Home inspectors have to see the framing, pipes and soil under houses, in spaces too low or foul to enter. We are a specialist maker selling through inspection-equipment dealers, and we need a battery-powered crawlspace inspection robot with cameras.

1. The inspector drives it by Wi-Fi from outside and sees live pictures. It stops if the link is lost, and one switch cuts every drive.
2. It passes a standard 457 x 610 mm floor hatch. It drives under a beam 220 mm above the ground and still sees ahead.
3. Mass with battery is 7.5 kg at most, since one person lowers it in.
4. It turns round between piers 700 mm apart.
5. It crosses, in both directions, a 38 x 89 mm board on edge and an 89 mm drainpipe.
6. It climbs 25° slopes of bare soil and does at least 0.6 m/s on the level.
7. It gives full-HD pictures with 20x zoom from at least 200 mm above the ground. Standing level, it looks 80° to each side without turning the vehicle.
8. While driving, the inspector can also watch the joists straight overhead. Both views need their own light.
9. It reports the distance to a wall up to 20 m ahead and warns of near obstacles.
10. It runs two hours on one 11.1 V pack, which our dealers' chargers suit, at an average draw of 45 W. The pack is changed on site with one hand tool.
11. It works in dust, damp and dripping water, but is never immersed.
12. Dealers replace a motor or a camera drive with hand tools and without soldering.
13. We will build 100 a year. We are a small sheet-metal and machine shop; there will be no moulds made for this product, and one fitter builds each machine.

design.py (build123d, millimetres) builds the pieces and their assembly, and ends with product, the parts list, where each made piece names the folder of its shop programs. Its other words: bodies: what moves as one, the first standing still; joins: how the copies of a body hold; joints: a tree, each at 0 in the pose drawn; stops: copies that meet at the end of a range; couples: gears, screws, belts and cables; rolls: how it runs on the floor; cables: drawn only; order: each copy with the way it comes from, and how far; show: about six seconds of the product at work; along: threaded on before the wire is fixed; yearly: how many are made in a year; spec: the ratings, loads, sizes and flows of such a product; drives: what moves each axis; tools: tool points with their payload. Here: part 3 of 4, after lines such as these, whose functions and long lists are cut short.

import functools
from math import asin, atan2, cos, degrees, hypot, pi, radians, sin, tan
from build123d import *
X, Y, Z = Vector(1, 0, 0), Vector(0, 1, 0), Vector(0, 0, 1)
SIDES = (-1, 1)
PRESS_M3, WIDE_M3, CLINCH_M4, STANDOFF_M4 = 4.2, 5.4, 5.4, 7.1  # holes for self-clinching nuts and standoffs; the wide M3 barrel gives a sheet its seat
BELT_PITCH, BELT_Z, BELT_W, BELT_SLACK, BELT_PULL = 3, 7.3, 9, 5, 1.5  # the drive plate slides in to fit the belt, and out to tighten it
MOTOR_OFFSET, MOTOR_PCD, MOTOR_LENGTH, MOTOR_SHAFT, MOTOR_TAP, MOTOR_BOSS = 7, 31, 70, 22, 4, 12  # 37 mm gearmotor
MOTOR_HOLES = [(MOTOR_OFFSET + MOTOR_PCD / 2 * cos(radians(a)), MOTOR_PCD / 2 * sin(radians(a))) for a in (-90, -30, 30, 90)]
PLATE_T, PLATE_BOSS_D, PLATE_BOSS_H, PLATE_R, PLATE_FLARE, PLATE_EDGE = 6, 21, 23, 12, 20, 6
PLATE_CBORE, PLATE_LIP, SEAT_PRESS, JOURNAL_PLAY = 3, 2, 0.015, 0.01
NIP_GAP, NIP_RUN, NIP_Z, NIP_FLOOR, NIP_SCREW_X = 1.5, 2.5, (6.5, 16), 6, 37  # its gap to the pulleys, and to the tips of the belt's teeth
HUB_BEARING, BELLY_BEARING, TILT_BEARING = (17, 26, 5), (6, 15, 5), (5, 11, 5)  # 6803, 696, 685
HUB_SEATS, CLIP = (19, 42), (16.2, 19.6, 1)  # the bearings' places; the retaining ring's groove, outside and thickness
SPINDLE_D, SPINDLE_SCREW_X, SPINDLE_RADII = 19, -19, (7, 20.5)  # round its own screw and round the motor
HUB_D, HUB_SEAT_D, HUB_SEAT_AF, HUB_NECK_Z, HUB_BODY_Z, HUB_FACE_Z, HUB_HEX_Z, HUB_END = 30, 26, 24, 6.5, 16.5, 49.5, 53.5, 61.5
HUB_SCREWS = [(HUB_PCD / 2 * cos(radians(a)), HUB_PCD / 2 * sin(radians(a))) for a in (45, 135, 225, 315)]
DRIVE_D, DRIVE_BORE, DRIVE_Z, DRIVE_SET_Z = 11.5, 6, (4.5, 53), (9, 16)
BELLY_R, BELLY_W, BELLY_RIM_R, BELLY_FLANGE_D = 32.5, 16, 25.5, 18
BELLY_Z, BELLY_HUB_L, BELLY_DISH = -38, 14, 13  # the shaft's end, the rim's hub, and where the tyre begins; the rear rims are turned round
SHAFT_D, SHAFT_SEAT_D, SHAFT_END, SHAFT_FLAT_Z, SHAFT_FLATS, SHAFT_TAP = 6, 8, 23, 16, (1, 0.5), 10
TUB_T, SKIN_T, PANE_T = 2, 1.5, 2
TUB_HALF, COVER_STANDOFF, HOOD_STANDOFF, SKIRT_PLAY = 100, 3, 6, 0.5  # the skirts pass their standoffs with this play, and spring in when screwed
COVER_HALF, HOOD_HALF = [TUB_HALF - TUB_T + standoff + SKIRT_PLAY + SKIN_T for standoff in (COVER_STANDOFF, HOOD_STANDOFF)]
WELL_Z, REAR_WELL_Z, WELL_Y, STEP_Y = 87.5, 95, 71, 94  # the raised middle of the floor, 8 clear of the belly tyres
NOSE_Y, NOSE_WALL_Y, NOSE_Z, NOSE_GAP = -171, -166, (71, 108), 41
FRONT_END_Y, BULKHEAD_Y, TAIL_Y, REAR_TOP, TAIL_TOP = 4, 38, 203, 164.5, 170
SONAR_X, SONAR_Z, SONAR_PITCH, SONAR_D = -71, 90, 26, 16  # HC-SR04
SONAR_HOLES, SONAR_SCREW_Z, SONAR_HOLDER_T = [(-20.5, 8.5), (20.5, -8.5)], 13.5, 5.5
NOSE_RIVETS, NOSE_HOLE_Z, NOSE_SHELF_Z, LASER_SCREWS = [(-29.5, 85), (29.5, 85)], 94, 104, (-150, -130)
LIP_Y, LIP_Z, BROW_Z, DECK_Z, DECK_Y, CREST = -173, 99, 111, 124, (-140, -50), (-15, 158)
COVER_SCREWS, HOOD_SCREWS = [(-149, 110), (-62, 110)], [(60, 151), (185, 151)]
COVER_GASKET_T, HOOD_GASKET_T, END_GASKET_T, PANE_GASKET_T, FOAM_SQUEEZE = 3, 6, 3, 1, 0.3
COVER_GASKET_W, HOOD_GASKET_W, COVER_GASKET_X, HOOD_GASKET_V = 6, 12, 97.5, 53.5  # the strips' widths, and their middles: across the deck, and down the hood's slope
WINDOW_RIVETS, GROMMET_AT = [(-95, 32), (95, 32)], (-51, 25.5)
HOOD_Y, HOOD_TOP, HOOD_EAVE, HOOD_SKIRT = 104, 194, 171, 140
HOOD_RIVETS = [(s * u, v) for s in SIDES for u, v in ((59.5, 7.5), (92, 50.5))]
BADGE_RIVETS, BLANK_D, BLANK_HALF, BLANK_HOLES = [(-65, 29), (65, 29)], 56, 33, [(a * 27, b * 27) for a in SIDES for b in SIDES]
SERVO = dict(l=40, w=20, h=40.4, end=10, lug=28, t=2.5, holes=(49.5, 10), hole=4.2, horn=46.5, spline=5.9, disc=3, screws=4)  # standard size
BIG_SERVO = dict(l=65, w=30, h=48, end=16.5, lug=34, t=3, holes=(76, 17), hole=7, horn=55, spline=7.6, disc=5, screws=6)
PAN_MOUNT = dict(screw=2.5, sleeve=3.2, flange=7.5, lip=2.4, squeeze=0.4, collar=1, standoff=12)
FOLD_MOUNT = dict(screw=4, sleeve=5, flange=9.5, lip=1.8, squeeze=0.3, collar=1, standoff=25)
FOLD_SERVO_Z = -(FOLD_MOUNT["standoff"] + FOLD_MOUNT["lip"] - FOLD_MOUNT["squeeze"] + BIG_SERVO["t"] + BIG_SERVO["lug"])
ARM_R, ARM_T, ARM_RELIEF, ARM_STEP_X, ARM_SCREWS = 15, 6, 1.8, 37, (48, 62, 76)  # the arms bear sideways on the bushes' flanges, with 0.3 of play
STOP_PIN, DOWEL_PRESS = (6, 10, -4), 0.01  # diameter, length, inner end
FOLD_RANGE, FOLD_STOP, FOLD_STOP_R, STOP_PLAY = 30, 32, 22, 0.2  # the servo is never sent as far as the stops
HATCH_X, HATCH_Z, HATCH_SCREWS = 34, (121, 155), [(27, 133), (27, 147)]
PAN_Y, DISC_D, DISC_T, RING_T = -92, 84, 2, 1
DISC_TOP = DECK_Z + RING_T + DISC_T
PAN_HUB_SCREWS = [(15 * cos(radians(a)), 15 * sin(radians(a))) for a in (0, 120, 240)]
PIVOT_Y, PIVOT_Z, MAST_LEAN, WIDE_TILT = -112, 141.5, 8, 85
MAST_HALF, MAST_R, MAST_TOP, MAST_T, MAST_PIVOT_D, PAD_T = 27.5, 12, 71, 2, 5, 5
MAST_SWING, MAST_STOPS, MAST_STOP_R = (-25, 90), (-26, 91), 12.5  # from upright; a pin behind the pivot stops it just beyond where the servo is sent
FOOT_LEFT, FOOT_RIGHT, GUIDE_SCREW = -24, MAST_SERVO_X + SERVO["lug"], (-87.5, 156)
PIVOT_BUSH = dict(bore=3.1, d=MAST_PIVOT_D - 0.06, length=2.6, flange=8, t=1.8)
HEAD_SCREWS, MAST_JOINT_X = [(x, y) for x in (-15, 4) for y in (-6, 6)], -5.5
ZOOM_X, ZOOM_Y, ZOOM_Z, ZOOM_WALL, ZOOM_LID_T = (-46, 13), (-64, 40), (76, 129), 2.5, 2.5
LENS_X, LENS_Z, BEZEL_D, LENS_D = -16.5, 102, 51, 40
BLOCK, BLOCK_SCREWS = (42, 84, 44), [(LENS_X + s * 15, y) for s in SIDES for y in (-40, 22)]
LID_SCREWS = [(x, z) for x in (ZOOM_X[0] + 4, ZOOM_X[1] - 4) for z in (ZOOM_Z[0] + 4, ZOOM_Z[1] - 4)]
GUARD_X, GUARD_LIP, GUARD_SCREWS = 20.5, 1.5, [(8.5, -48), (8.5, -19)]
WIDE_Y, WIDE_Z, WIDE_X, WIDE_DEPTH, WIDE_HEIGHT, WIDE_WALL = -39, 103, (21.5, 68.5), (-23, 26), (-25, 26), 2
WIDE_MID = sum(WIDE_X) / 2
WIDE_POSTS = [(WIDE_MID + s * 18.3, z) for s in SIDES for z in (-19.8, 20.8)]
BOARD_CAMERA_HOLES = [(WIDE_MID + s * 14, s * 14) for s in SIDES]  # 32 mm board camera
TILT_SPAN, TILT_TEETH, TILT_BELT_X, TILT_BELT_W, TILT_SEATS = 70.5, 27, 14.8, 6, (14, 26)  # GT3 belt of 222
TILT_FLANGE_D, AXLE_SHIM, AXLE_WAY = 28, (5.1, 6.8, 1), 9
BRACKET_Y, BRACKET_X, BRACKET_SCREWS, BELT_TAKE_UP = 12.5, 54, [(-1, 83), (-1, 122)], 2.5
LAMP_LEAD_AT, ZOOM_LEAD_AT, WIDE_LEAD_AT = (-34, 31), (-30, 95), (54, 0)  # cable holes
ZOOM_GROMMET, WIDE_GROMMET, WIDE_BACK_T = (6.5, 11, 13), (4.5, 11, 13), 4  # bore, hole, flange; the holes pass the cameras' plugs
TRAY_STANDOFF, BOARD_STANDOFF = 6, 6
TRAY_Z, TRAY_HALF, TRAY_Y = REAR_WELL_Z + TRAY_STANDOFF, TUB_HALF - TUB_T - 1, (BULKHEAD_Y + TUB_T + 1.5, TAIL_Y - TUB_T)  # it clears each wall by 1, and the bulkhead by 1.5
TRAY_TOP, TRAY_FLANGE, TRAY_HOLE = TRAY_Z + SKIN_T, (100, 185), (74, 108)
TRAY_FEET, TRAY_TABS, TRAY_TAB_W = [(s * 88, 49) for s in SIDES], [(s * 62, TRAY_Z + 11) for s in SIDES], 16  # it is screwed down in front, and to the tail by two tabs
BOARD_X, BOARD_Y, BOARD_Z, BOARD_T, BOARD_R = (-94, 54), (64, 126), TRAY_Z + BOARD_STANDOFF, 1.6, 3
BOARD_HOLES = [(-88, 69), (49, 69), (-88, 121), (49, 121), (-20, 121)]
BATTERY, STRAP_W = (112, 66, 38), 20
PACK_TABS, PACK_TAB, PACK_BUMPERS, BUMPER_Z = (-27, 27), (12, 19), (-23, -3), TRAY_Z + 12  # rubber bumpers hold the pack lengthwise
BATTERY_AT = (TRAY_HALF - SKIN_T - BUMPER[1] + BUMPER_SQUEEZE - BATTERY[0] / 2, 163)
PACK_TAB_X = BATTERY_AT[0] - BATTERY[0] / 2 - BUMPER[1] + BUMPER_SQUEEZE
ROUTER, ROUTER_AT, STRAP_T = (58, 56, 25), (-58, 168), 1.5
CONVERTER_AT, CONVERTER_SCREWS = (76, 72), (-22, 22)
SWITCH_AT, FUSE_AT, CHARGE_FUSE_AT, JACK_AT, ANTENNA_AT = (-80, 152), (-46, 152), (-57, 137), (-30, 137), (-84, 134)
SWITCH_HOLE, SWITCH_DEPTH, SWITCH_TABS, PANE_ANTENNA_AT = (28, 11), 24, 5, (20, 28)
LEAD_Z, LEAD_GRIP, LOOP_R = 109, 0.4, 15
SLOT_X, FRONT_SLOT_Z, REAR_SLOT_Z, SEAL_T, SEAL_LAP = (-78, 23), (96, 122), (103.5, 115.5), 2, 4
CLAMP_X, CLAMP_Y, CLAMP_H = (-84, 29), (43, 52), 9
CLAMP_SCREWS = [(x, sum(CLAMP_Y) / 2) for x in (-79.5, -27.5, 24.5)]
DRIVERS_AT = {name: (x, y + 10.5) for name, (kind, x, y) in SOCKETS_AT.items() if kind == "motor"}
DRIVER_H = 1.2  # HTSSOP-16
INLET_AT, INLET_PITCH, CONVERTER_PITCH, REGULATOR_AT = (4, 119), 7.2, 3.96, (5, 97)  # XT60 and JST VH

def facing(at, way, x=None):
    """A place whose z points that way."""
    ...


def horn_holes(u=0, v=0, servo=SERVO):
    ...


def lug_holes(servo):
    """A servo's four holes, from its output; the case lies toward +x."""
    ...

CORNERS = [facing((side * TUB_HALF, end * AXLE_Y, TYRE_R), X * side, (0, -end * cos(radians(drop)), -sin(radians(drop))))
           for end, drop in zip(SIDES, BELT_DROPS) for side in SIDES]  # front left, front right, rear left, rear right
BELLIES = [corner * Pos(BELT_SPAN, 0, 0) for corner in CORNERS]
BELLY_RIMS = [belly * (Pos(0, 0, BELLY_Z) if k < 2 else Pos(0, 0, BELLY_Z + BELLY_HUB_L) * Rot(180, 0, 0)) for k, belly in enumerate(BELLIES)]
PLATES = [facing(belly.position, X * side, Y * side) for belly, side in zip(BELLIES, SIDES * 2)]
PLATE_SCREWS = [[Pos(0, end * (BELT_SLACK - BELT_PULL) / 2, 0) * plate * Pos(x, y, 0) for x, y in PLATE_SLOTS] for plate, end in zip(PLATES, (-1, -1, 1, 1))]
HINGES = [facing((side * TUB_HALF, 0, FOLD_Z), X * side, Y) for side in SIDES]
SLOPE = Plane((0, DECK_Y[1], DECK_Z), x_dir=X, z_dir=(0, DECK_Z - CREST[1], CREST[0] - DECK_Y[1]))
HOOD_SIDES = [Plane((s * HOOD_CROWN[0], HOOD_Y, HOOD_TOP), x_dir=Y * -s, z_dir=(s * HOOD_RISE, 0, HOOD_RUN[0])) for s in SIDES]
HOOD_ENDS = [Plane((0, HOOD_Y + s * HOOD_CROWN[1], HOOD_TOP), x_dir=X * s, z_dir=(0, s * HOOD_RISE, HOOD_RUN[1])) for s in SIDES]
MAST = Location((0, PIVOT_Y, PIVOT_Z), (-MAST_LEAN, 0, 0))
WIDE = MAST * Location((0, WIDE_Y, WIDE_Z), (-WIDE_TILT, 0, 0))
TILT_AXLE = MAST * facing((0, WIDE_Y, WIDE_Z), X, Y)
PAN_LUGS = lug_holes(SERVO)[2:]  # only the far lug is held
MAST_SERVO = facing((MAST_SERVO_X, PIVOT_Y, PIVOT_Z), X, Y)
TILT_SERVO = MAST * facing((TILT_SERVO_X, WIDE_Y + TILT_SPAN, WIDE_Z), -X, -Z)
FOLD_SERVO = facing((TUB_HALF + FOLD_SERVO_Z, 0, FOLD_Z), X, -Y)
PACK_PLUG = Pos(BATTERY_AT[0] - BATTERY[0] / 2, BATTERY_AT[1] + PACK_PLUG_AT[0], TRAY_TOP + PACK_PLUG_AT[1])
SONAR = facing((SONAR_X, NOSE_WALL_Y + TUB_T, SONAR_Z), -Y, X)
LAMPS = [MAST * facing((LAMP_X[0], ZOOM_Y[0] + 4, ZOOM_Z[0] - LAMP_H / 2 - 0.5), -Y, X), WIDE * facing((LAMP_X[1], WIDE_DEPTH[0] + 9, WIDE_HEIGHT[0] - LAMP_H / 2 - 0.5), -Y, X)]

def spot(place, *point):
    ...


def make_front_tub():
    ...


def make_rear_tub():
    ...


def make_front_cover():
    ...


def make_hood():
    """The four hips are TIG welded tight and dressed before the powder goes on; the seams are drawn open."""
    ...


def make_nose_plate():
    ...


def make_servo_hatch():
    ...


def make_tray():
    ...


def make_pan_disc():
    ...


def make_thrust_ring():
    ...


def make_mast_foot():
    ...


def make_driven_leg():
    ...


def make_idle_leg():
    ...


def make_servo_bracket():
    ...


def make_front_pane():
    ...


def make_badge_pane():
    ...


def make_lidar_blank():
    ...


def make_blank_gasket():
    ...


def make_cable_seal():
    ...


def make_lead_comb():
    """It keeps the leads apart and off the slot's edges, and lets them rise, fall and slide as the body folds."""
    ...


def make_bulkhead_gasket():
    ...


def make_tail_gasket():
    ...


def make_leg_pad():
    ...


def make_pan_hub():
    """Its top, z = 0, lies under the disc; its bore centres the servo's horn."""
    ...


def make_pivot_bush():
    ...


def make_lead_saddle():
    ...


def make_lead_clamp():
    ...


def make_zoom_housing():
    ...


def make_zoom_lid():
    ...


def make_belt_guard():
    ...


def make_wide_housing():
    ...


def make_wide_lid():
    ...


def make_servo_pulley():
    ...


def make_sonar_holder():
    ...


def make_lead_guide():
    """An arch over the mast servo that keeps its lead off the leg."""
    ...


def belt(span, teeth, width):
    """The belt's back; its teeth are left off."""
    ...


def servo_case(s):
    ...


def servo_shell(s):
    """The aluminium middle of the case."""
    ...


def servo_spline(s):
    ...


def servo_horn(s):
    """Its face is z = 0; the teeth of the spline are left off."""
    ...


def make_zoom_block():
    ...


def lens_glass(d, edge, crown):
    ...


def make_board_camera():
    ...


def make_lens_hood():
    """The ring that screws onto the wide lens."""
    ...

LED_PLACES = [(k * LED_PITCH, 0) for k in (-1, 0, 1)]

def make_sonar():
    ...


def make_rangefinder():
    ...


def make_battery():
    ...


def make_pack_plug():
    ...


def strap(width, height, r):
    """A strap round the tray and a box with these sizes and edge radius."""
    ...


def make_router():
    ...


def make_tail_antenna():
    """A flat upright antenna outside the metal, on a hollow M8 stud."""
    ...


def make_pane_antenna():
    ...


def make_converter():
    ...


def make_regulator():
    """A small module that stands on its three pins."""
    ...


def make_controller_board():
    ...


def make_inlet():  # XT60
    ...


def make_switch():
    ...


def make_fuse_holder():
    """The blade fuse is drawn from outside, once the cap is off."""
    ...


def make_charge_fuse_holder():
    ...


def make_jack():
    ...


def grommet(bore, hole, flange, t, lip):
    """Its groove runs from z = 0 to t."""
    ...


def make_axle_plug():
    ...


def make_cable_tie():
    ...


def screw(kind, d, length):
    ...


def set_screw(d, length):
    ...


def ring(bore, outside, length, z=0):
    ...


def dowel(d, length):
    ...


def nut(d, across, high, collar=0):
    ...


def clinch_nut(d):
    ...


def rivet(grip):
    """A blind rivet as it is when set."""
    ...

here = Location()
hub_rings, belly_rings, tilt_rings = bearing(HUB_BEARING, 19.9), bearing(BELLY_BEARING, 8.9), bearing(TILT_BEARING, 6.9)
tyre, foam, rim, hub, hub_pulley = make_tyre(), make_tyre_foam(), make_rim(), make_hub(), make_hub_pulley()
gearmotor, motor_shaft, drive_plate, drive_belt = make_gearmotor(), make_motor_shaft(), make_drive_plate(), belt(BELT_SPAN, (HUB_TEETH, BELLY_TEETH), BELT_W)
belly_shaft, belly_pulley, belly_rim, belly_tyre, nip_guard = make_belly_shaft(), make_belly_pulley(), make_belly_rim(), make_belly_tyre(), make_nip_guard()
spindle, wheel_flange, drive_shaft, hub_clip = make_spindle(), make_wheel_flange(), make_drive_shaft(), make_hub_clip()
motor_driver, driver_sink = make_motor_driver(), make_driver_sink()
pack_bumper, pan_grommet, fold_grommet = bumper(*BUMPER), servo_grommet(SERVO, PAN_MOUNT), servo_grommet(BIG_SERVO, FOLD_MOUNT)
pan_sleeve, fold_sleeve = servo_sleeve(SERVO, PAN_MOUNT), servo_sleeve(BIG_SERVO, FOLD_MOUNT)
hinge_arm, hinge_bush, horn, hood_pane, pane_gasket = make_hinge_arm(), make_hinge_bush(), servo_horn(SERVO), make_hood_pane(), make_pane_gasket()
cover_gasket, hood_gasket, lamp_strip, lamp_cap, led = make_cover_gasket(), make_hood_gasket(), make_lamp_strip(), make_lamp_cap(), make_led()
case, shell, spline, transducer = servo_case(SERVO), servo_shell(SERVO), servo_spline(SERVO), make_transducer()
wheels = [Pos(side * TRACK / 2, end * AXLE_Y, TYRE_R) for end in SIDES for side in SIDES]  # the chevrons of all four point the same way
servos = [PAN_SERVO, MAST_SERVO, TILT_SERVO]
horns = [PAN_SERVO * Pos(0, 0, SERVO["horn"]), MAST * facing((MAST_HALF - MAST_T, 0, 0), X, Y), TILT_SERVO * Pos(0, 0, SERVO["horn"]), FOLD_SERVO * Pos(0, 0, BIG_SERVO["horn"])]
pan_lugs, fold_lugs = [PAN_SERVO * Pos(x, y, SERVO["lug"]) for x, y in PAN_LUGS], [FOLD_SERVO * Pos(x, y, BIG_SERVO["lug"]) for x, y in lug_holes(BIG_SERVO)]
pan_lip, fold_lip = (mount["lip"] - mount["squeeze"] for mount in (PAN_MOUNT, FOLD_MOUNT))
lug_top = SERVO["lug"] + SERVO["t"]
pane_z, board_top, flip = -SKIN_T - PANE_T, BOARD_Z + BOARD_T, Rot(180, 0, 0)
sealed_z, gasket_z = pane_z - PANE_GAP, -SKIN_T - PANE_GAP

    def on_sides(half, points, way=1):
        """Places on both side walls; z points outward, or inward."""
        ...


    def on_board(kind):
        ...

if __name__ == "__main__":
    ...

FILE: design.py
    assembly = Compound(children=[
        # rear body
        here * make_rear_tub(),  # Rear tub-1
        here * make_hood(),  # Hood-1
        *[facet.location * Pos(0, 0, sealed_z) * hood_pane for facet in HOOD_SIDES],  # Hood pane
        *[facet.location * Pos(0, 0, gasket_z) * pane_gasket for facet in HOOD_SIDES],  # Pane gasket
        *[facet.location * Pos(u, v) * rivet(-sealed_z) for facet in HOOD_SIDES for u, v in HOOD_RIVETS],  # Hood rivet
        HOOD_ENDS[0].location * Pos(0, 0, pane_z) * make_badge_pane(),  # Badge pane-1
        Pos(0, HOOD_Y, HOOD_TOP + sealed_z) * make_lidar_blank(),  # Lidar blank-1
        Pos(0, HOOD_Y, HOOD_TOP + gasket_z) * make_blank_gasket(),  # Blank gasket-1
        *[facet.location * Pos(u, v) * rivet(3.5) for facet, rivets in ((HOOD_ENDS[0], BADGE_RIVETS), (SLOPE, WINDOW_RIVETS)) for u, v in rivets],  # Pane rivet
        *[Pos(x, HOOD_Y + y, HOOD_TOP) * screw("ISO7380", 3, 10) for x, y in BLANK_HOLES],  # Blank screw
        *[Pos(x, HOOD_Y + y, HOOD_TOP + sealed_z) * flip * nut(3, 5.5, 2.4, 1.6) for x, y in BLANK_HOLES],  # Blank nut
        *[place * ring(3, WIDE_M3, HOOD_STANDOFF) for place in on_sides(TUB_HALF - TUB_T, HOOD_SCREWS)],  # Hood standoff
        *[place * screw("ISO7380", 3, 6) for place in on_sides(HOOD_HALF, HOOD_SCREWS)],  # Hood screw
        *[facet.location * Pos(s * (HOOD_Y - (BULKHEAD_Y + TAIL_Y) / 2), HOOD_GASKET_V, sealed_z - HOOD_GASKET_T) * hood_gasket for s, facet in zip(SIDES, HOOD_SIDES)],  # Hood gasket
        facing((0, BULKHEAD_Y, 0), -Y, X) * make_bulkhead_gasket(),  # Bulkhead gasket-1
        facing((0, TAIL_Y + END_GASKET_T, 0), -Y, X) * make_tail_gasket(),  # Tail gasket-1
        facing((0, BULKHEAD_Y, 0), -Y, X) * make_cable_seal(),  # Cable seal-1
        # electronics
        here * make_tray(),  # Tray-1
        *[Pos(x, y, REAR_WELL_Z) * ring(3, WIDE_M3, TRAY_STANDOFF) for x, y in TRAY_FEET],  # Tray standoff
        *[facing((x, TRAY_Y[1] - SKIN_T, z), -Y) * clinch_nut(3) for x, z in TRAY_TABS],  # Tray nut
        *[place * screw("ISO7380", 3, 5) for place in [Pos(x, y, TRAY_TOP) for x, y in TRAY_FEET] + [facing((x, TAIL_Y, z), Y) for x, z in TRAY_TABS]],  # Tray screw
        *[Pos(x, y, TRAY_Z) * ring(3, PRESS_M3, BOARD_STANDOFF) for x, y in CLAMP_SCREWS],  # Clamp standoff
        here * make_lead_saddle(),  # Lead saddle-1
        here * make_lead_clamp(),  # Lead clamp-1
        *[Pos(x, y, LEAD_Z + CLAMP_H) * screw("ISO7380", 3, 16) for x, y in CLAMP_SCREWS],  # Clamp screw
        Pos(*TRAY_HOLE, TRAY_Z) * grommet(12, 16, 20, SKIN_T, 2),  # Tray grommet-1
        *[Pos(x, y, TRAY_Z) * ring(3, PRESS_M3, BOARD_STANDOFF) for x, y in BOARD_HOLES],  # Board standoff
        Pos(0, 0, BOARD_Z) * make_controller_board(),  # Controller board-1
        *[Pos(x, y, board_top) * screw("ISO7380", 3, 6) for x, y in BOARD_HOLES],  # Board screw
        *on_board("motor"),  # Motor socket
        *on_board("servo"),  # Servo socket
        *on_board("fold"),  # Fold socket
        *on_board("sonar"),  # Sonar socket
        *on_board("laser"),  # Laser socket
        *on_board("converter"),  # Converter socket
        *on_board("router"),  # Router socket
        *[Pos(*at, board_top) * motor_driver for at in DRIVERS_AT.values()],  # Motor driver
        *[Pos(*at, board_top + DRIVER_H) * driver_sink for at in DRIVERS_AT.values()],  # Driver sink
        Pos(*INLET_AT, board_top) * make_inlet(),  # Board inlet-1
        Pos(*REGULATOR_AT, board_top) * make_regulator(),  # Camera regulator-1
        Pos(*BATTERY_AT, TRAY_TOP) * make_battery(),  # Battery-1
        Pos(*BATTERY_AT, TRAY_TOP) * strap(*BATTERY[1:], 4),  # Battery strap-1
        *[facing((PACK_TAB_X, BATTERY_AT[1] + y, BUMPER_Z), -X) * pack_bumper for y in PACK_TABS],  # Tab bumper
        *[facing((TRAY_HALF - SKIN_T, BATTERY_AT[1] + y, BUMPER_Z), X) * pack_bumper for y in PACK_BUMPERS],  # Flange bumper
        PACK_PLUG * make_pack_plug(),  # Pack plug-1
        Pos(*ROUTER_AT, TRAY_TOP) * make_router(),  # Router-1
        Pos(*ROUTER_AT, TRAY_TOP) * Rot(0, 0, 90) * strap(ROUTER[0], ROUTER[2], 1.5),  # Router strap-1
        Pos(*CONVERTER_AT, TRAY_TOP) * make_converter(),  # Converter-1
        *[Pos(CONVERTER_AT[0], CONVERTER_AT[1] + y, TRAY_Z) * flip * clinch_nut(3) for y in CONVERTER_SCREWS],  # Converter nut
        *[Pos(CONVERTER_AT[0], CONVERTER_AT[1] + y, TRAY_TOP + 2) * screw("ISO7380", 3, 6) for y in CONVERTER_SCREWS],  # Converter screw
        facing((SWITCH_AT[0], TAIL_Y, SWITCH_AT[1]), Y, X) * make_switch(),  # Main switch-1
        facing((FUSE_AT[0], TAIL_Y, FUSE_AT[1]), Y, X) * make_fuse_holder(),  # Fuse holder-1
        facing((CHARGE_FUSE_AT[0], TAIL_Y, CHARGE_FUSE_AT[1]), Y) * make_charge_fuse_holder(),  # Charge fuse holder-1
        facing((CHARGE_FUSE_AT[0], TAIL_Y - TUB_T, CHARGE_FUSE_AT[1]), -Y, X) * nut(12, 15, 3),  # Fuse nut-1
        facing((JACK_AT[0], TAIL_Y, JACK_AT[1]), Y) * make_jack(),  # Charging socket-1
        *[facing((x, TAIL_Y - TUB_T, z), -Y) * nut(8, 11, 2) for x, z in (JACK_AT, ANTENNA_AT)],  # Socket nut
        facing((ANTENNA_AT[0], TAIL_Y, ANTENNA_AT[1]), Y, Z) * make_tail_antenna(),  # Tail antenna-1
        HOOD_SIDES[0].location * Pos(*PANE_ANTENNA_AT, sealed_z) * make_pane_antenna(),  # Pane antenna-1
        # the four drive corners
        *[corner * gearmotor for corner in CORNERS],  # Gearmotor
        *[corner * motor_shaft for corner in CORNERS],  # Motor shaft
        *[corner * drive_shaft for corner in CORNERS],  # Drive shaft
        *[corner * facing((5.5, 0, z), X) * set_screw(4, 3) for corner in CORNERS for z in DRIVE_SET_Z],  # Hub set screw
        *[corner * spindle for corner in CORNERS],  # Spindle
        *[corner * Pos(x, y, PLATE_T - PLATE_CBORE) * screw("ISO4762", 3, 8) for corner in CORNERS for x, y in MOTOR_HOLES],  # Motor screw
        *[corner * Pos(SPINDLE_SCREW_X, 0, PLATE_T - PLATE_CBORE) * screw("ISO7380", 4, 8) for corner in CORNERS],  # Spindle screw
        *[corner * Pos(x, 0, -TUB_T) * flip * clinch_nut(4) for corner in CORNERS for x in (SPINDLE_SCREW_X, NIP_SCREW_X)],  # Wall nut
        *[corner * Pos(0, 0, z) * hub_rings[0] for corner in CORNERS for z in HUB_SEATS],  # Hub bearing inner
        *[corner * Pos(0, 0, z) * hub_rings[1] for corner in CORNERS for z in HUB_SEATS],  # Hub bearing outer
        *[corner * Pos(0, 0, HUB_SEATS[0] + HUB_BEARING[2]) * ring(17.1, 19.5, HUB_SEATS[1] - HUB_SEATS[0] - HUB_BEARING[2]) for corner in CORNERS],  # Hub spacer
        *[corner * Pos(0, 0, HUB_SEATS[1] + HUB_BEARING[2]) * hub_clip for corner in CORNERS],  # Hub clip
        *[corner * hub for corner in CORNERS],  # Hub
        *[corner * hub_pulley for corner in CORNERS],  # Hub pulley
        *[corner * wheel_flange for corner in CORNERS],  # Wheel flange
        *[corner * Pos(x, y, HUB_HEX_Z) * screw("ISO4762", 3, 10) for corner in CORNERS for x, y in HUB_SCREWS],  # Flange screw
        *[plate * drive_plate for plate in PLATES],  # Drive plate
        *[place * Pos(0, 0, PLATE_T) * ring(4.3, 9, 0.8) for places in PLATE_SCREWS for place in places],  # Plate washer
        *[place * Pos(0, 0, PLATE_T + 0.8) * screw("ISO7380", 4, 12) for places in PLATE_SCREWS for place in places],  # Plate screw
        *[place * Pos(0, 0, -TUB_T) * flip * clinch_nut(4) for places in PLATE_SCREWS for place in places],  # Plate nut
        *[corner * Pos(0, 0, HUB_END) * rim for corner in CORNERS],  # Rim
        *[wheel * foam for wheel in wheels],  # Tyre foam
        *[wheel * tyre for wheel in wheels],  # Tyre
        *[corner * Pos(0, 0, HUB_END + 5) * ring(5.3, 15, 1.2) for corner in CORNERS],  # Wheel washer
        *[corner * Pos(0, 0, HUB_END + 6.2) * screw("ISO4762", 5, 16) for corner in CORNERS],  # Wheel screw
        *[corner * Pos(0, 0, BELT_Z) * drive_belt for corner in CORNERS],  # Drive belt
        *[corner * nip_guard for corner in CORNERS],  # Nip guard
        *[corner * Pos(NIP_SCREW_X, 0, NIP_FLOOR) * screw("ISO7380", 4, 12) for corner in CORNERS],  # Nip guard screw
        *[belly * Pos(0, 0, z) * belly_rings[0] for belly in BELLIES for z in (-PLATE_BOSS_H, 0)],  # Belly bearing inner
        *[belly * Pos(0, 0, z) * belly_rings[1] for belly in BELLIES for z in (-PLATE_BOSS_H, 0)],  # Belly bearing outer
        *[belly * Pos(0, 0, BELLY_BEARING[2] - PLATE_BOSS_H) * ring(6.1, 8.5, PLATE_BOSS_H - BELLY_BEARING[2]) for belly in BELLIES],  # Belly spacer
        *[belly * belly_shaft for belly in BELLIES],  # Belly shaft
        *[belly * Pos(0, 0, BELLY_BEARING[2]) * ring(6.1, 8.5, 1.2) for belly in BELLIES],  # Belly shim
        *[belly * belly_pulley for belly in BELLIES],  # Belly pulley
        *[belly * facing((7.5, 0, SHAFT_END - 3.3), X) * set_screw(3, 5) for belly in BELLIES],  # Pulley set screw
        *[place * belly_rim for place in BELLY_RIMS],  # Belly rim
        *[place * Pos(0, 0, BELLY_DISH) * belly_tyre for place in BELLY_RIMS],  # Belly tyre
        *[belly * Pos(0, 0, BELLY_Z) * flip * ring(4.3, 12, 1) for belly in BELLIES],  # Belly washer
        *[belly * Pos(0, 0, BELLY_Z - 1) * flip * screw("ISO7380", 4, 8) for belly in BELLIES],  # Belly screw
        # the fold
        *[hinge * hinge_arm for hinge in HINGES],  # Hinge arm
        *[hinge * hinge_bush for hinge in HINGES],  # Hinge bush
        HINGES[0] * Pos(FOLD_STOP_R, 0, STOP_PIN[2]) * dowel(*STOP_PIN[:2]),  # Stop pin-1
        *[HINGES[1] * Pos(x, y, ARM_T) * screw("ISO4762", 3, 20) for x, y in horn_holes(servo=BIG_SERVO)],  # Coupling screw
        *[hinge * Pos(x, 0, ARM_T) * screw("ISO7380", 4, 10) for hinge in HINGES for x in ARM_SCREWS],  # Arm screw
        *[hinge * Pos(x, 0, -TUB_T) * flip * clinch_nut(4) for hinge in HINGES for x in ARM_SCREWS],  # Arm nut
        FOLD_SERVO * servo_case(BIG_SERVO),  # Fold servo-1
        FOLD_SERVO * servo_shell(BIG_SERVO),  # Fold servo shell-1
        FOLD_SERVO * servo_spline(BIG_SERVO),  # Fold servo output-1
        horns[3] * servo_horn(BIG_SERVO),  # Fold horn-1
        *[FOLD_SERVO * Pos(x, y, -FOLD_SERVO_Z) * flip * ring(4, STANDOFF_M4, FOLD_MOUNT["standoff"]) for x, y in lug_holes(BIG_SERVO)],  # Fold standoff
        *[place * fold_grommet for place in fold_lugs],  # Fold grommet
        *[place * Pos(0, 0, -fold_lip) * fold_sleeve for place in fold_lugs],  # Fold sleeve
        *[place * Pos(0, 0, -fold_lip - FOLD_MOUNT["collar"]) * flip * screw("ISO4762", 4, 16) for place in fold_lugs],  # Fold servo screw
        # front body
        here * make_front_tub(),  # Front tub-1
        facing((0, FRONT_END_Y + SEAL_T, 0), -Y, X) * make_lead_comb(),  # Lead comb-1
        facing((0, FRONT_END_Y - TUB_T, 0), -Y, X) * make_servo_hatch(),  # Servo hatch-1
        *[facing((x, FRONT_END_Y, z), Y) * clinch_nut(3) for x, z in HATCH_SCREWS],  # Hatch nut
        *[facing((x, FRONT_END_Y - TUB_T - SKIN_T, z), -Y) * screw("ISO7380", 3, 6) for x, z in HATCH_SCREWS],  # Hatch screw
        here * make_nose_plate(),  # Nose plate-1
        *[facing((x, NOSE_WALL_Y, z), -Y) * rivet(3.5) for x, z in NOSE_RIVETS],  # Nose rivet
        here * make_rangefinder(),  # Rangefinder-1
        *[Pos(0, y, NOSE_SHELF_Z) * screw("ISO7380", 3, 6) for y in LASER_SCREWS],  # Rangefinder screw
        SONAR * make_sonar(),  # Ultrasonic sensor-1
        *[SONAR * Pos(s * SONAR_PITCH / 2, 0, 8 - SONAR_HOLDER_T) * transducer for s in SIDES],  # Transducer

        SONAR * make_sonar_holder(),  # Sensor holder-1
        *[SONAR * Pos(x, y, -SONAR_HOLDER_T - 1.6) * flip * screw("TAPPING", 1.8, 6) for x, y in SONAR_HOLES],  # Sensor screw
        SONAR * Pos(0, SONAR_SCREW_Z, 0) * ring(3, 4, 4, -4),  # Holder insert-1
        SONAR * Pos(0, SONAR_SCREW_Z, TUB_T) * screw("ISO7380", 3, 6),  # Holder screw-1
        here * make_front_cover(),  # Front cover-1
        SLOPE.location * Pos(0, 0, pane_z) * make_front_pane(),  # Front pane-1
        SLOPE.location * Pos(*GROMMET_AT, pane_z) * grommet(15.5, 19, 23, PANE_T, 3),  # Deck grommet-1
        *[place * ring(3, WIDE_M3, COVER_STANDOFF) for place in on_sides(TUB_HALF - TUB_T, COVER_SCREWS)],  # Cover standoff
        *[place * screw("ISO7380", 3, 6) for place in on_sides(COVER_HALF, COVER_SCREWS)],  # Cover screw
        *[Location((s * COVER_GASKET_X, sum(DECK_Y) / 2, DECK_Z - SKIN_T - COVER_GASKET_T), (0, 0, 90)) * cover_gasket for s in SIDES],  # Cover gasket
        # pan, mast and camera servos
        *[place * case for place in servos],  # Servo
        *[place * shell for place in servos],  # Servo shell
        *[place * spline for place in servos],  # Servo output
        *[place * horn for place in horns[:3]],  # Horn
        *[place * screw("ISO7380", 3, 6) for place in horns],  # Horn screw
        *[Pos(x, PAN_Y + y, DECK_Z) * flip * ring(2.5, PRESS_M3, PAN_MOUNT["standoff"]) for x, y in PAN_LUGS],  # Pan standoff
        *[place * pan_grommet for place in pan_lugs],  # Pan grommet
        *[place * Pos(0, 0, SERVO["t"] + pan_lip) * flip * pan_sleeve for place in pan_lugs],  # Pan sleeve
        *[place * Pos(0, 0, -pan_lip) * flip * ring(2.7, 6, 0.5) for place in pan_lugs],  # Pan washer
        *[place * Pos(0, 0, -pan_lip - 0.5) * flip * screw("ISO4762", 2.5, 12) for place in pan_lugs],  # Pan servo screw
        Pos(0, PAN_Y, DECK_Z + RING_T) * make_pan_hub(),  # Pan hub-1
        *[Pos(x, PAN_Y + y, DISC_TOP + SKIN_T) * screw("ISO7380", 3, 8) for x, y in PAN_HUB_SCREWS],  # Pan hub screw
        Pos(0, PAN_Y, DECK_Z) * make_thrust_ring(),  # Thrust ring-1
        Pos(0, PAN_Y, DECK_Z + RING_T) * make_pan_disc(),  # Pan disc-1
        here * make_mast_foot(),  # Mast foot-1
        *[Pos(x, y, DISC_TOP + SKIN_T) * screw("ISO7380", 3, 8) for x, y in horn_holes(0, PAN_Y)],  # Disc screw
        *[MAST_SERVO * Pos(x, y, lug_top) * screw("ISO4762", 3, 10) for x, y in lug_holes(SERVO)],  # Mast servo screw
        *[MAST_SERVO * Pos(x, y, SERVO["lug"] - SKIN_T) * flip * Rot(0, 0, 30) * nut(3, 5.5, 2.4, 1.6) for x, y in lug_holes(SERVO)],  # Mast servo nut
        here * make_lead_guide(),  # Lead guide-1
        facing((FOOT_LEFT, *GUIDE_SCREW), -X) * screw("TAPPING", 2.2, 6.5),  # Guide screw-1
        facing((FOOT_LEFT, PIVOT_Y, PIVOT_Z), -X) * clinch_nut(3),  # Pivot nut-1
        facing((FOOT_LEFT + SKIN_T, PIVOT_Y + MAST_STOP_R, PIVOT_Z), -X) * ring(3, PRESS_M3, 6),  # Mast stop-1
        facing((FOOT_LEFT - 1.5, PIVOT_Y, PIVOT_Z), -X) * make_pivot_bush(),  # Pivot bush-1
        facing((FOOT_LEFT - 1.5 - PIVOT_BUSH["length"] - PIVOT_BUSH["t"], PIVOT_Y, PIVOT_Z), -X) * screw("ISO4762", 3, 8),  # Pivot screw-1
        # mast and head
        MAST * make_driven_leg(),  # Driven leg-1
        MAST * make_idle_leg(),  # Idle leg-1
        *[horns[1] * Pos(x, y, MAST_T) * screw("ISO7380", 3, 6) for x, y in horn_holes()],  # Leg screw
        MAST * facing((MAST_T - MAST_HALF, 0, 0), X, Y) * make_leg_pad(),  # Leg pad-1
        MAST * make_zoom_housing(),  # Zoom housing-1
        *[MAST * place * ring(3, 4, 4, -4) for place in [facing((x, y, MAST_TOP), -Z) for x, y in HEAD_SCREWS] + [Pos(x, y, ZOOM_Z[1]) for x, y in GUARD_SCREWS] + [facing((ZOOM_X[1], y, z), X) for y, z in BRACKET_SCREWS]],  # Insert
        *[MAST * facing((x, y, MAST_TOP - MAST_T), -Z) * screw("ISO7380", 3, 6) for x, y in HEAD_SCREWS],  # Head screw
        MAST * make_zoom_block(),  # Zoom camera-1
        MAST * facing((LENS_X, ZOOM_Y[0] + ZOOM_WALL + 1, LENS_Z), -Y) * lens_glass(LENS_D - 11, 1, 3.5),  # Zoom glass-1
        *[MAST * facing((x, y, ZOOM_Z[0]), -Z) * screw("ISO7045", 2, 8) for x, y in BLOCK_SCREWS],  # Camera screw
        MAST * make_zoom_lid(),  # Zoom lid-1
        MAST * facing((ZOOM_LEAD_AT[0], ZOOM_Y[1] - ZOOM_LID_T, ZOOM_LEAD_AT[1]), Y) * grommet(*ZOOM_GROMMET, ZOOM_LID_T, 1.5),  # Zoom grommet-1
        *[MAST * facing((x, ZOOM_Y[1], z), Y) * screw("TAPPING", 2.2, 9.5) for x, z in LID_SCREWS],  # Lid screw
        MAST * make_belt_guard(),  # Belt guard-1
        *[MAST * Pos(x, y, ZOOM_Z[1] + GUARD_LIP) * screw("wafer", 3, 6) for x, y in GUARD_SCREWS],  # Guard screw
        MAST * make_servo_bracket(),  # Servo bracket-1
        *[MAST * facing((ZOOM_X[1] + MAST_T, y, z), X) * screw("ISO7380", 3, 6) for y, z in BRACKET_SCREWS],  # Bracket screw
        *[TILT_SERVO * Pos(x, y, SERVO["lug"]) * flip * screw("ISO4762", 3, 10) for x, y in lug_holes(SERVO)],  # Tilt servo screw
        *[TILT_SERVO * Pos(x, y, lug_top + MAST_T) * Rot(0, 0, 30) * nut(3, 5.5, 2.4, 1.6) for x, y in lug_holes(SERVO)],  # Tilt servo nut
        horns[2] * make_servo_pulley(),  # Servo pulley-1
        *[horns[2] * Pos(x, y, 4) * screw("ISO7380", 3, 8) for x, y in horn_holes()],  # Pulley screw
        TILT_AXLE * Pos(0, 0, TILT_BELT_X) * belt(TILT_SPAN, (TILT_TEETH, TILT_TEETH), TILT_BELT_W),  # Tilt belt-1
        TILT_AXLE * Pos(0, 0, ZOOM_X[1]) * ring(5, 6, 7, -7),  # Axle insert-1
        *[TILT_AXLE * Pos(0, 0, x) * ring(*AXLE_SHIM) for x in (ZOOM_X[1], TILT_SEATS[1] + TILT_BEARING[2])],  # Axle shim
        TILT_AXLE * Pos(0, 0, TILT_SEATS[0] + TILT_BEARING[2]) * ring(*AXLE_SHIM[:2], TILT_SEATS[1] - TILT_SEATS[0] - TILT_BEARING[2]),  # Axle spacer-1
        *[TILT_AXLE * Pos(0, 0, x) * tilt_rings[0] for x in TILT_SEATS],  # Tilt bearing inner
        *[TILT_AXLE * Pos(0, 0, x) * tilt_rings[1] for x in TILT_SEATS],  # Tilt bearing outer
        TILT_AXLE * Pos(0, 0, TILT_SEATS[1] + TILT_BEARING[2] + AXLE_SHIM[2]) * screw("ISO4762", 5, 25),  # Axle screw-1
        TILT_AXLE * Pos(0, 0, WIDE_X[1]) * make_axle_plug(),  # Axle plug-1
        WIDE * make_wide_housing(),  # Wide housing-1
        WIDE * make_wide_lid(),  # Wide lid-1
        WIDE * facing((WIDE_LEAD_AT[0], WIDE_DEPTH[1] - WIDE_BACK_T, WIDE_LEAD_AT[1]), Y) * grommet(*WIDE_GROMMET, WIDE_BACK_T, 1.5),  # Wide grommet-1
        *[WIDE * facing((x, WIDE_DEPTH[1] - 2, z), Y) * screw("TAPPING", 2.2, 9.5) for x, z in WIDE_POSTS],  # Wide lid screw
        WIDE * make_board_camera(),  # Wide camera-1
        WIDE * facing((WIDE_MID, WIDE_DEPTH[0] - 2.5, 0), -Y) * lens_glass(10, 0.5, 2),  # Wide glass-1
        WIDE * facing((WIDE_MID, WIDE_DEPTH[0], 0), -Y) * make_lens_hood(),  # Lens hood-1
        *[WIDE * facing((x, WIDE_DEPTH[0] + WIDE_WALL + 8.6, z), Y) * screw("TAPPING", 2.2, 6.5) for x, z in BOARD_CAMERA_HOLES],  # Wide camera screw
        WIDE * facing((30, 8, WIDE_HEIGHT[0]), Y, X) * make_cable_tie(),  # Cable tie-1
        *[lamp * lamp_strip for lamp in LAMPS],  # Lamp strip
        *[lamp * Pos(x, y, 2.2) * led for lamp in LAMPS for x, y in LED_PLACES],  # LED
        *[lamp * Rot(0, 0, turn) * lamp_cap for lamp in LAMPS for turn in (0, 180)],  # Lamp cap
    ])


RED, BLACK, SMOKE, ANODISED = "#c4122a paint", "#2a2c30 plastic", "#5a5552 plastic", "black anodised"
SHEET, BAR = "aluminium 5052-H32", "aluminium 6061-T6"
WHEELS = ("front left", "front right", "rear left", "rear right")


def made(name, material, finish):
    return {name: {"folder": name.lower().replace(" ", "_"), "material": material, "finish": finish}}


def unit(name, material, finish, grams, threads=(), **more):
    return {"bought": name, "material": material, "finish": finish, "grams": grams, **({"threads": list(threads)} if threads else {}), **more}


def standard(name, finish="stainless steel"):
    return {"bought": name, "finish": finish}


def thread(d, pitch, start, end, male=False):
    return {"male": male, "d": d, "pitch": pitch, "from": list(start), "to": list(end)}


def n(name, *numbers):
    """Copies of a piece: one, or from the first number to the second."""
    return [f"{name}-{k}" for k in range(numbers[0], numbers[-1] + 1)] if numbers else [f"{name}-1"]


def one(*names, k=1):
    return [f"{name}-{k}" for name in names]


def pairs(first, second, how):
    return [[a, b, how] for a, b in zip(first, second * len(first) if len(second) == 1 else second)]


def put(copies, way=None, travel=20):
    return {"put": copies, **({"from": list(way), "travel": travel} if way else {})}


def group(name, steps, way, travel):
    return [{"group": name, "steps": steps}, put(["@" + name], way, travel)]


def way(place, *direction):
    return spot(place, *direction) - place.position


GEARMOTOR = "DC gear motor 37D 12 V 100:1 100 rpm, 5.5 A stall, with Hall encoder for 3.5 to 20 V"
SERVO_NAME = "digital servo 25 kg cm 6 V, 270 deg, waterproof, 2.3 A stall"
BIG_SERVO_NAME = "digital servo 150 kg cm 12 V, waterproof, 8 A stall"
ZOOM_NAME = "IP zoom camera block 1080p 20x 12 V 4 W with lamp output"
WIDE_NAME = "IP board camera 32 x 32 720p 12 V 1.5 W with M12 wide-angle lens"
LAMP_NAME = "LED strip 12 V 0.7 W, three 5050 LEDs in a PVC sleeve with end caps"
SONAR_NAME = "ultrasonic range sensor HC-SR04 5 V 15 mA"
WHEEL_NAME = "1/8 monster truck wheel 155 x 86, chevron tyre, foam and rim, 17 mm hexagon"

pieces = {
    **made("Front tub", SHEET, RED), **made("Rear tub", SHEET, RED), **made("Front cover", SHEET, RED), **made("Hood", SHEET, RED), **made("Nose plate", SHEET, RED),
    **made("Driven leg", SHEET, RED), **made("Idle leg", SHEET, RED), **made("Servo bracket", SHEET, RED), **made("Tray", SHEET, "aluminium"),
    **made("Servo hatch", SHEET, "aluminium"), **made("Nip guard", "PA12", BLACK),
    **made("Pan disc", SHEET, "black paint"), **made("Mast foot", SHEET, "black paint"), **made("Thrust ring", "acetal (POM)", "black plastic"),
    **made("Front pane", "PC", SMOKE), **made("Hood pane", "PC", SMOKE), **made("Badge pane", "PC", SMOKE), **made("Lidar blank", "PC", "#b9b6b2 plastic"),
    **made("Cable seal", "rubber EPDM", "black rubber"), **made("Cover gasket", "foam", "black rubber"), **made("Hood gasket", "foam", "black rubber"), **made("Leg pad", "foam", "black rubber"),
    **made("Bulkhead gasket", "foam", "black rubber"), **made("Tail gasket", "foam", "black rubber"), **made("Pane gasket", "foam", "black rubber"), **made("Blank gasket", "foam", "black rubber"),
    **made("Lead comb", "rubber EPDM", "black rubber"), **made("Lead saddle", "PA12", BLACK), **made("Lead clamp", "PA12", BLACK), **made("Pan hub", "acetal (POM)", "black plastic"),
    **made("Drive plate", BAR, ANODISED), **made("Hub", BAR, ANODISED), **made("Hinge arm", BAR, ANODISED), **made("Spindle", BAR, ANODISED), **made("Wheel flange", BAR, ANODISED),
    **made("Belly shaft", "stainless steel 303", "stainless steel"), **made("Drive shaft", "stainless steel 303", "stainless steel"), **made("Pivot bush", "brass C360", "brass"),
    **made("Hub pulley", "PA12", BLACK), **made("Belly rim", "PA12", BLACK), **made("Servo pulley", "PA12", BLACK), **made("Sensor holder", "PA12", BLACK), **made("Lead guide", "PA12", BLACK),
    **made("Zoom housing", "PA12", BLACK), **made("Zoom lid", "PA12", BLACK), **made("Belt guard", "PA12", BLACK), **made("Wide housing", "PA12", BLACK), **made("Wide lid", "PA12", BLACK),
    **made("Controller board", "FR4", "green plastic"),
    "Tyre": unit(WHEEL_NAME, "rubber NR", "#34373b rubber", 185), "Tyre foam": unit(WHEEL_NAME, "foam", "grey rubber", 25), "Rim": unit(WHEEL_NAME, "PA6", "black plastic", 100),
    "Belly tyre": unit("ribbed rubber tyre 65 x 16 for a 51 rim", "rubber NR", "black rubber", 20),
    "Gearmotor": unit(GEARMOTOR, "steel", "zinc steel", 203, [thread(3, 0.5, (x, y, -TUB_T), (x, y, -TUB_T - MOTOR_TAP)) for x, y in MOTOR_HOLES]),
    "Motor shaft": unit(GEARMOTOR, "steel", "steel", 7),
    "Drive belt": unit("toothed belt GT3 270-3M-9", "rubber CR", "#3a3c40 rubber", 6), "Tilt belt": unit("toothed belt GT3 222-3M-6", "rubber CR", "black rubber", 3),
    "Belly pulley": unit("toothed pulley GT3 3 mm pitch, 16 teeth, bore 6, for 9 mm belt", "aluminium", ANODISED, 8, [thread(3, 0.5, (BELLY_FLANGE_D / 2, 0, SHAFT_END - 3.3), (3, 0, SHAFT_END - 3.3))]),
    "Hub bearing inner": standard("BEARING 6803"), "Hub bearing outer": standard("BEARING 6803"),  # sealed, 2RS
    "Belly bearing inner": standard("BEARING 696"), "Belly bearing outer": standard("BEARING 696"),
    "Tilt bearing inner": standard("BEARING 685"), "Tilt bearing outer": standard("BEARING 685"),
    "Hinge bush": unit("flanged plain bearing 20 x 23 x 7, self-lubricating", "acetal (POM)", "dark grey plastic", 1.5),
    "Servo": unit(SERVO_NAME, "PA6-GF30", "black plastic", 50), "Servo shell": unit(SERVO_NAME, "aluminium", "#b81244 paint", 8),
    "Servo output": unit(SERVO_NAME, "steel", "brass", 2, [thread(3, 0.5, (0, 0, SERVO["horn"] - 2), (0, 0, SERVO["horn"] - 8))]),
    "Fold servo": unit(BIG_SERVO_NAME, "PA6-GF30", "black plastic", 150), "Fold servo shell": unit(BIG_SERVO_NAME, "aluminium", "#b81244 paint", 20),
    "Fold servo output": unit(BIG_SERVO_NAME, "steel", "steel", 3, [thread(3, 0.5, (0, 0, BIG_SERVO["horn"] - 2), (0, 0, BIG_SERVO["horn"] - 8))]),
    "Horn": unit("round metal servo horn, 25-tooth spline, 4 x M3 on 14", "aluminium", "aluminium", 3, [thread(3, 0.5, (x, y, 0), (x, y, -SERVO["disc"])) for x, y in horn_holes()]),
    "Fold horn": unit("round metal servo horn, 18-tooth spline, 6 x M3 on 14", "steel", "steel", 10, [thread(3, 0.5, (x, y, 0), (x, y, -BIG_SERVO["disc"])) for x, y in horn_holes(servo=BIG_SERVO)]),
    "Zoom camera": unit(ZOOM_NAME, "PC-ABS", "#17181a plastic", 225, [thread(2, 0.4, (x, y, LENS_Z - BLOCK[2] / 2), (x, y, LENS_Z - BLOCK[2] / 2 + 5)) for x, y in BLOCK_SCREWS]),
    "Zoom glass": unit(ZOOM_NAME, "glass", "clear", 4),
    "Wide camera": unit(WIDE_NAME, "FR4", "#17181a plastic", 22, [thread(17, 0.5, (WIDE_MID, WIDE_DEPTH[0] - 0.2, 0), (WIDE_MID, WIDE_DEPTH[0] - 4.2, 0), True)]),
    "Wide glass": unit(WIDE_NAME, "glass", "#27343f plastic", 0.3), "Lens hood": unit("lens hood M17 x 0.5", "aluminium", BLACK, 3, [thread(17, 0.5, (0, 0, 0.2), (0, 0, 5.5))]),
    "Lamp strip": unit(LAMP_NAME, "PVC", "#ddd8c8 plastic", 2.5), "LED": unit(LAMP_NAME, "PC", "#f2cf2a plastic", 0.1), "Lamp cap": unit(LAMP_NAME, "PVC", "#e6dfe0 plastic", 0.4),
    "Ultrasonic sensor": unit(SONAR_NAME, "aluminium", "aluminium", 8), "Transducer": unit(SONAR_NAME, "ABS", "#30322f plastic", 0.4),
    "Rangefinder": unit("laser rangefinder module 40 m, 1 mm, coaxial optics, serial, 5 V 0.5 W", "ABS", "black plastic", 25,
                        [thread(3, 0.5, (0, y, NOSE_SHELF_Z - SKIN_T), (0, y, NOSE_SHELF_Z - SKIN_T - 6)) for y in LASER_SCREWS]),
    "Battery": unit("lithium-ion battery pack 3S4P 11.1 V (12.6 V charged) 10 Ah 35 A, with protection board, thermistor, XT60 socket and lifting loop", "PVC", "#2458a8 plastic", 570),
    **{name: unit("hook-and-loop strap 20 x 250", "fabric", "black rubber", 5) for name in ("Battery strap", "Router strap")},
    "Pack plug": unit("XT60 keyed plug, 30 A", "PA6", "yellow plastic", 4),
    "Motor driver": unit("bridge driver DRV8874, 4.5 to 37 V, 6 A peak, with current limit and thermal cut-out", "PA6", "black plastic", 0.1),
    "Driver sink": unit("self-adhesive heat sink 7 x 7 x 7", "aluminium", ANODISED, 0.6),
    "Camera regulator": unit("step-up and step-down regulator module, 3 to 22 V in, 12 V 1.5 A out", "FR4", "green plastic", 1),
    "Router": unit("Wi-Fi router 9 to 24 V 2 W with two Ethernet ports, passive PoE, a 3.3 V serial port in its 4-way supply plug and two antenna sockets", "ABS", "#d8d8d4 plastic", 55),
    "Tail antenna": unit("low-profile Wi-Fi antenna for metal walls, M8 stud, with coaxial lead", "ABS", "black plastic", 12, [thread(8, 1, (0, 0, 0), (0, 0, -6), True)]),
    "Pane antenna": unit("self-adhesive Wi-Fi film antenna with coaxial lead and push-on plug", "FR4", "black plastic", 2),
    **{name: standard("FOOT 10x3", "black rubber") for name in ("Tab bumper", "Flange bumper")},
    "Converter": unit("step-down converter 12 V to 6 V 10 A, potted", "aluminium", "aluminium", 45),
    "Main switch": unit("rocker switch 14 V DC 30 A, snap-in 28 x 11, sealed", "PA6", "black plastic", 9),
    "Fuse holder": unit("panel blade fuse holder 32 V 40 A, snap-in 24 x 11, with cap and 30 A ATO fuse", "PA6", "black plastic", 10),
    "Charge fuse holder": unit("panel fuse holder M12, 10 A, with 5 A fuse 5 x 20", "PA6", "black plastic", 8, [thread(12, 1, (0, 0, 0), (0, 0, -10), True)]),
    "Fuse nut": unit("panel nut M12 x 1", "PA6", "black plastic", 1, [thread(12, 1, (0, 0, 0), (0, 0, 3))]),
    "Charging socket": standard("JACK 5.5x2.1"), "Socket nut": unit("panel nut M8 x 1", "brass", "nickel", 1, [thread(8, 1, (0, 0, 0), (0, 0, 2))]),
    "Motor socket": unit("Micro-Fit 3.0 upright socket with keyed plug, 2 x 3 ways, 8 A", "PA6", "black plastic", 3),
    "Servo socket": unit("Micro-Fit 3.0 upright socket with keyed plug, one row of 3 ways, 8 A", "PA6", "black plastic", 2),
    "Router socket": unit("Micro-Fit 3.0 upright socket with keyed plug, 2 x 2 ways, 8 A", "PA6", "black plastic", 2),
    "Fold socket": unit("Mini-Fit Jr. upright socket with keyed plug, 2 x 2 ways, 9 A", "PA6", "white plastic", 4),
    "Converter socket": unit("JST VH upright socket with keyed plug, 4 ways, 10 A", "PA6", "white plastic", 3),
    "Sonar socket": unit("JST XH upright socket with keyed plug, 4 ways, 3 A", "PA6", "white plastic", 1),
    "Laser socket": unit("JST PH upright socket with keyed plug, 4 ways, 2 A", "PA6", "white plastic", 0.5),
    "Board inlet": unit("XT60 board socket with keyed plug, 30 A", "PA6", "yellow plastic", 7),
    "Deck grommet": unit("slit rubber grommet 15.5 x 19 x 2", "rubber EPDM", "black rubber", 2), "Tray grommet": unit("rubber grommet 12 x 16 x 1.5", "rubber EPDM", "black rubber", 1),
    "Zoom grommet": unit("slit rubber grommet 6.5 x 11 x 2.5, tight on its cable", "rubber EPDM", "black rubber", 0.6), "Wide grommet": unit("slit rubber grommet 4.5 x 11 x 4, tight on its cable", "rubber EPDM", "black rubber", 0.8),
    "Axle plug": unit("blanking grommet 9 x 2", "rubber EPDM", "black rubber", 0.3), "Pan grommet": unit("servo mounting grommet 3.2 x 4.2 x 2.5", "rubber EPDM", "black rubber", 0.2),
    "Fold grommet": unit("servo mounting grommet 5 x 7 x 3", "rubber EPDM", "black rubber", 0.3),
    "Pan sleeve": unit("collared servo mounting sleeve 2.6 x 3.2 x 6.5", "brass", "brass", 0.4), "Fold sleeve": unit("collared servo mounting sleeve 4.1 x 5 x 6", "brass", "brass", 0.7),
    "Cable tie": unit("cable tie 2.5 with adhesive foot", "PA6", "black plastic", 0.2),
    "Belly shim": unit("shim washer 6 x 8.5 x 1.2", "stainless steel 304", "stainless steel", 0.3), "Axle shim": unit("shim washer 5 x 6.8 x 1", "stainless steel 304", "stainless steel", 0.1),
    "Axle spacer": unit("spacer sleeve 5 x 6.8 x 7", "stainless steel 304", "stainless steel", 0.8), "Hub spacer": unit("spacer sleeve 17 x 19.5 x 18", "aluminium", "aluminium", 3.4),
    "Belly spacer": unit("spacer sleeve 6 x 8.5 x 18", "aluminium", "aluminium", 1.3),
    "Hub clip": unit("low snap ring for a 17 shaft, 1 thick", "stainless spring steel 301", "stainless steel", 0.7, flexible=True),
    "Wheel washer": unit("large washer ISO 7093 M5", "stainless steel 304", "stainless steel", 1.5), "Belly washer": unit("large washer ISO 7093 M4", "stainless steel 304", "stainless steel", 0.8),
    "Guard screw": unit("wafer head screw M3 x 6", "stainless steel 304", "stainless steel", 1, [thread(3, 0.5, (0, 0, 0), (0, 0, -6), True)]),
    "Sensor screw": unit("thread-forming screw for plastics 1.8 x 6", "stainless steel 304", "stainless steel", 0.2, [thread(1.8, -0.8, (0, 0, 0), (0, 0, -6), True)]),
    **{name: standard("RIVET 3x3.5", "aluminium") for name in ("Pane rivet", "Nose rivet")}, "Hood rivet": standard("RIVET 3x4.2", "aluminium"),  # blind rivets, those of the hood with closed ends
    **{name: standard("ISO7380 M3x6") for name in ("Hood screw", "Cover screw", "Board screw", "Hatch screw", "Converter screw", "Rangefinder screw", "Horn screw", "Holder screw", "Leg screw", "Head screw", "Bracket screw")},
    **{name: standard("ISO7380 M3x8", "blackened steel") for name in ("Disc screw", "Pan hub screw", "Pulley screw")},
    "Blank screw": standard("ISO7380 M3x10", "blackened steel"), "Tray screw": standard("ISO7380 M3x5"), "Clamp screw": standard("ISO7380 M3x16"), "Coupling screw": standard("ISO4762 M3x20", "blackened steel"),
    "Mast servo screw": standard("ISO4762 M3x10", "blackened steel"), "Motor screw": standard("ISO4762 M3x8", "blackened steel"),
    **{name: standard("TAPPING 2.2x9.5") for name in ("Lid screw", "Wide lid screw")},
    **{name: standard("ISO7380 M4x8") for name in ("Spindle screw", "Belly screw")},
    **{name: standard("ISO7380 M4x12") for name in ("Plate screw", "Nip guard screw")},
    **{name: standard("TAPPING 2.2x6.5") for name in ("Guide screw", "Wide camera screw")},
    **{name: standard("ISO10511 M3") for name in ("Blank nut", "Tilt servo nut")}, "Mast servo nut": standard("ISO10511 M3", "blackened steel"),
    **{name: standard("CLINCH M3") for name in ("Tray nut", "Converter nut", "Hatch nut", "Pivot nut")},
    **{name: standard("CLINCH M4") for name in ("Plate nut", "Wall nut", "Arm nut")},
    "Pivot screw": standard("ISO4762 M3x8"), "Flange screw": standard("ISO4762 M3x10"), "Arm screw": standard("ISO7380 M4x10"), "Fold servo screw": standard("ISO4762 M4x16"),
    "Axle screw": standard("ISO4762 M5x25"), "Wheel screw": standard("ISO4762 M5x16"), "Camera screw": standard("ISO7045 M2x8"), "Tilt servo screw": standard("ISO4762 M3x10", "blackened steel"),
    "Hub set screw": standard("ISO4026 M4x3"), "Pulley set screw": standard("ISO4026 M3x5"), "Axle insert": standard("INSERT M5x7", "brass"),
    **{name: standard("INSERT M3x4", "brass") for name in ("Insert", "Holder insert")},
    **{name: unit(f"self-clinching standoff M3 x {length}, barrel 5.4", "stainless steel 304", "stainless steel", length / 8, [thread(3, 0.5, (0, 0, length), (0, 0, 0))])
       for name, length in (("Hood standoff", HOOD_STANDOFF), ("Cover standoff", COVER_STANDOFF), ("Tray standoff", TRAY_STANDOFF))},
    "Pan servo screw": standard("ISO4762 M2.5x12", "blackened steel"), "Pan washer": standard("ISO7089 M2.5"), "Plate washer": standard("ISO7089 M4"),
    "Stop pin": standard("ISO2338 6x10"), **{name: standard("STANDOFF M3x6") for name in ("Board standoff", "Clamp standoff", "Mast stop")},
    "Fold standoff": standard("STANDOFF M4x25"), "Pan standoff": standard("STANDOFF M2.5x12"),
}


def two(*names, k):
    """Both copies of these pieces in corner k."""
    return [copy for name in names for copy in n(name, 2 * k - 1, 2 * k)]


def fixed_in_corner(k):
    return (one("Gearmotor", "Spindle", "Spindle screw", "Hub spacer", "Hub clip", "Drive plate", "Drive belt", "Nip guard", "Nip guard screw", k=k) + n("Motor screw", 4 * k - 3, 4 * k)
            + two("Hub bearing inner", "Belly bearing outer", "Wall nut", "Plate screw", "Plate washer", "Plate nut", k=k))


bodies = {
    "rear": ["Rear tub-1"],
    "front": (one("Front tub", "Nose plate", "Rangefinder", "Ultrasonic sensor", "Sensor holder", "Holder insert", "Holder screw", "Front cover", "Front pane", "Deck grommet", "Lead comb", "Servo", "Servo shell",
                  "Thrust ring", "Fold servo", "Fold servo shell", "Servo hatch") + n("Pane rivet", 3, 4) + n("Nose rivet", 1, 2) + n("Rangefinder screw", 1, 2) + n("Sensor screw", 1, 2) + n("Transducer", 1, 2) + n("Cover standoff", 1, 4)
              + n("Cover screw", 1, 4) + n("Cover gasket", 1, 2) + two("Pan standoff", "Pan grommet", "Pan sleeve", "Pan washer", "Pan servo screw", k=1)
              + n("Hinge bush", 1, 2) + n("Fold standoff", 1, 4) + n("Fold grommet", 1, 4) + n("Fold sleeve", 1, 4) + n("Fold servo screw", 1, 4)
              + n("Hatch nut", 1, 2) + n("Hatch screw", 1, 2) + fixed_in_corner(1) + fixed_in_corner(2)),
    **{f"{name} wheel": one("Tyre", "Tyre foam", "Rim", "Hub", "Hub pulley", "Wheel flange", "Drive shaft", "Motor shaft", "Wheel washer", "Wheel screw", k=k) + two("Hub set screw", "Hub bearing outer", k=k)
       + n("Flange screw", 4 * k - 3, 4 * k) for k, name in enumerate(WHEELS, 1)},
    **{f"{name} belly wheel": one("Belly tyre", "Belly rim", "Belly shaft", "Belly spacer", "Belly shim", "Belly pulley", "Pulley set screw", "Belly washer", "Belly screw", k=k) + n("Belly bearing inner", 2 * k - 1, 2 * k)
       for k, name in enumerate(WHEELS, 1)},
    "turntable": (one("Pan disc", "Pan hub", "Servo output", "Horn", "Horn screw", "Mast foot", "Lead guide", "Guide screw", "Mast stop", "Pivot nut", "Pivot bush", "Pivot screw") + one("Servo", "Servo shell", k=2)
                  + n("Disc screw", 1, 4) + n("Pan hub screw", 1, 3) + n("Mast servo screw", 1, 4) + n("Mast servo nut", 1, 4)),
    "mast": (one("Driven leg", "Idle leg", "Leg pad", "Zoom housing", "Zoom camera", "Zoom glass", "Zoom lid", "Zoom grommet", "Belt guard", "Servo bracket", "Tilt belt", "Axle insert", "Axle spacer", "Axle screw", "Lamp strip")
             + one("Servo output", "Horn", "Horn screw", k=2) + one("Servo", "Servo shell", k=3) + n("Leg screw", 1, 4) + n("Insert", 1, 8) + n("Head screw", 1, 4) + n("Camera screw", 1, 4) + n("Lid screw", 1, 4)
             + n("Guard screw", 1, 2) + n("Bracket screw", 1, 2) + n("Tilt servo screw", 1, 4) + n("Tilt servo nut", 1, 4) + n("Axle shim", 1, 2) + n("Tilt bearing inner", 1, 2) + n("LED", 1, 3) + n("Lamp cap", 1, 2)),
    "servo pulley": one("Servo pulley") + one("Servo output", "Horn", "Horn screw", k=3) + n("Pulley screw", 1, 4),
    "wide camera": (one("Wide housing", "Wide lid", "Wide camera", "Wide glass", "Lens hood", "Cable tie", "Wide grommet", "Axle plug") + n("Wide lid screw", 1, 4) + n("Wide camera screw", 1, 2) + n("Tilt bearing outer", 1, 2)
                    + n("Lamp strip", 2) + n("LED", 4, 6) + n("Lamp cap", 3, 4)),
}

SOCKETS = n("Motor socket", 1, 4) + n("Servo socket", 1, 3) + one("Fold socket", "Sonar socket", "Laser socket", "Converter socket", "Router socket", "Board inlet", "Camera regulator")  # each socket is drawn with its plug in
joins = [
    *pairs(n("Hood standoff", 1, 4) + n("Tray standoff", 1, 2) + n("Plate nut", 5, 8) + n("Wall nut", 5, 8) + n("Arm nut", 1, 6), n("Rear tub"), "press"),
    *pairs(n("Cover standoff", 1, 4) + n("Plate nut", 1, 4) + n("Wall nut", 1, 4) + n("Fold standoff", 1, 4) + n("Hatch nut", 1, 2) + n("Hinge bush", 1, 2), n("Front tub"), "press"),
    *pairs(n("Tray nut", 1, 2) + n("Board standoff", 1, 5) + n("Clamp standoff", 1, 3) + n("Converter nut", 1, 2), n("Tray"), "press"),
    *pairs(n("Pan standoff", 1, 2), n("Front cover"), "press"), *pairs(one("Pivot nut", "Mast stop"), n("Mast foot"), "press"),
    *pairs(n("Stop pin"), n("Hinge arm", 1), "press"),
    *pairs(n("Insert", 1, 8) + n("Axle insert"), n("Zoom housing"), "press"), *pairs(n("Holder insert"), n("Sensor holder"), "press"),  # knurled and melted in
    *pairs(one("Bulkhead gasket", "Tail gasket", "Cable seal"), n("Rear tub"), "glue"), *pairs(n("Lead comb"), n("Front tub"), "glue"), *pairs(n("Cover gasket", 1, 2), n("Front cover"), "glue"),
    *pairs(n("Hood gasket", 1, 2) + n("Pane gasket", 1, 2) + n("Blank gasket"), n("Hood pane", 1, 2) * 2 + n("Lidar blank"), "glue"),
    *pairs(n("Leg pad") + n("Cable tie") + n("Lamp strip", 1, 2), one("Idle leg", "Wide housing", "Zoom housing", "Wide housing"), "glue"),  # adhesive backs
    *pairs(n("Tab bumper", 1, 2) + n("Flange bumper", 1, 2), n("Tray"), "glue"), *pairs(n("Pane antenna"), n("Hood pane"), "glue"),
    *pairs(n("Pan grommet", 1, 2), n("Servo"), "snap"), *pairs(n("Fold grommet", 1, 4), n("Fold servo"), "snap"), *pairs(n("Hub clip", 1, 4), n("Spindle", 1, 4), "snap"),
    *pairs(one("Deck grommet", "Tray grommet", "Zoom grommet", "Wide grommet", "Axle plug", "Main switch", "Fuse holder"), one("Front pane", "Tray", "Zoom lid", "Wide housing", "Wide housing", "Rear tub", "Rear tub"), "snap"),
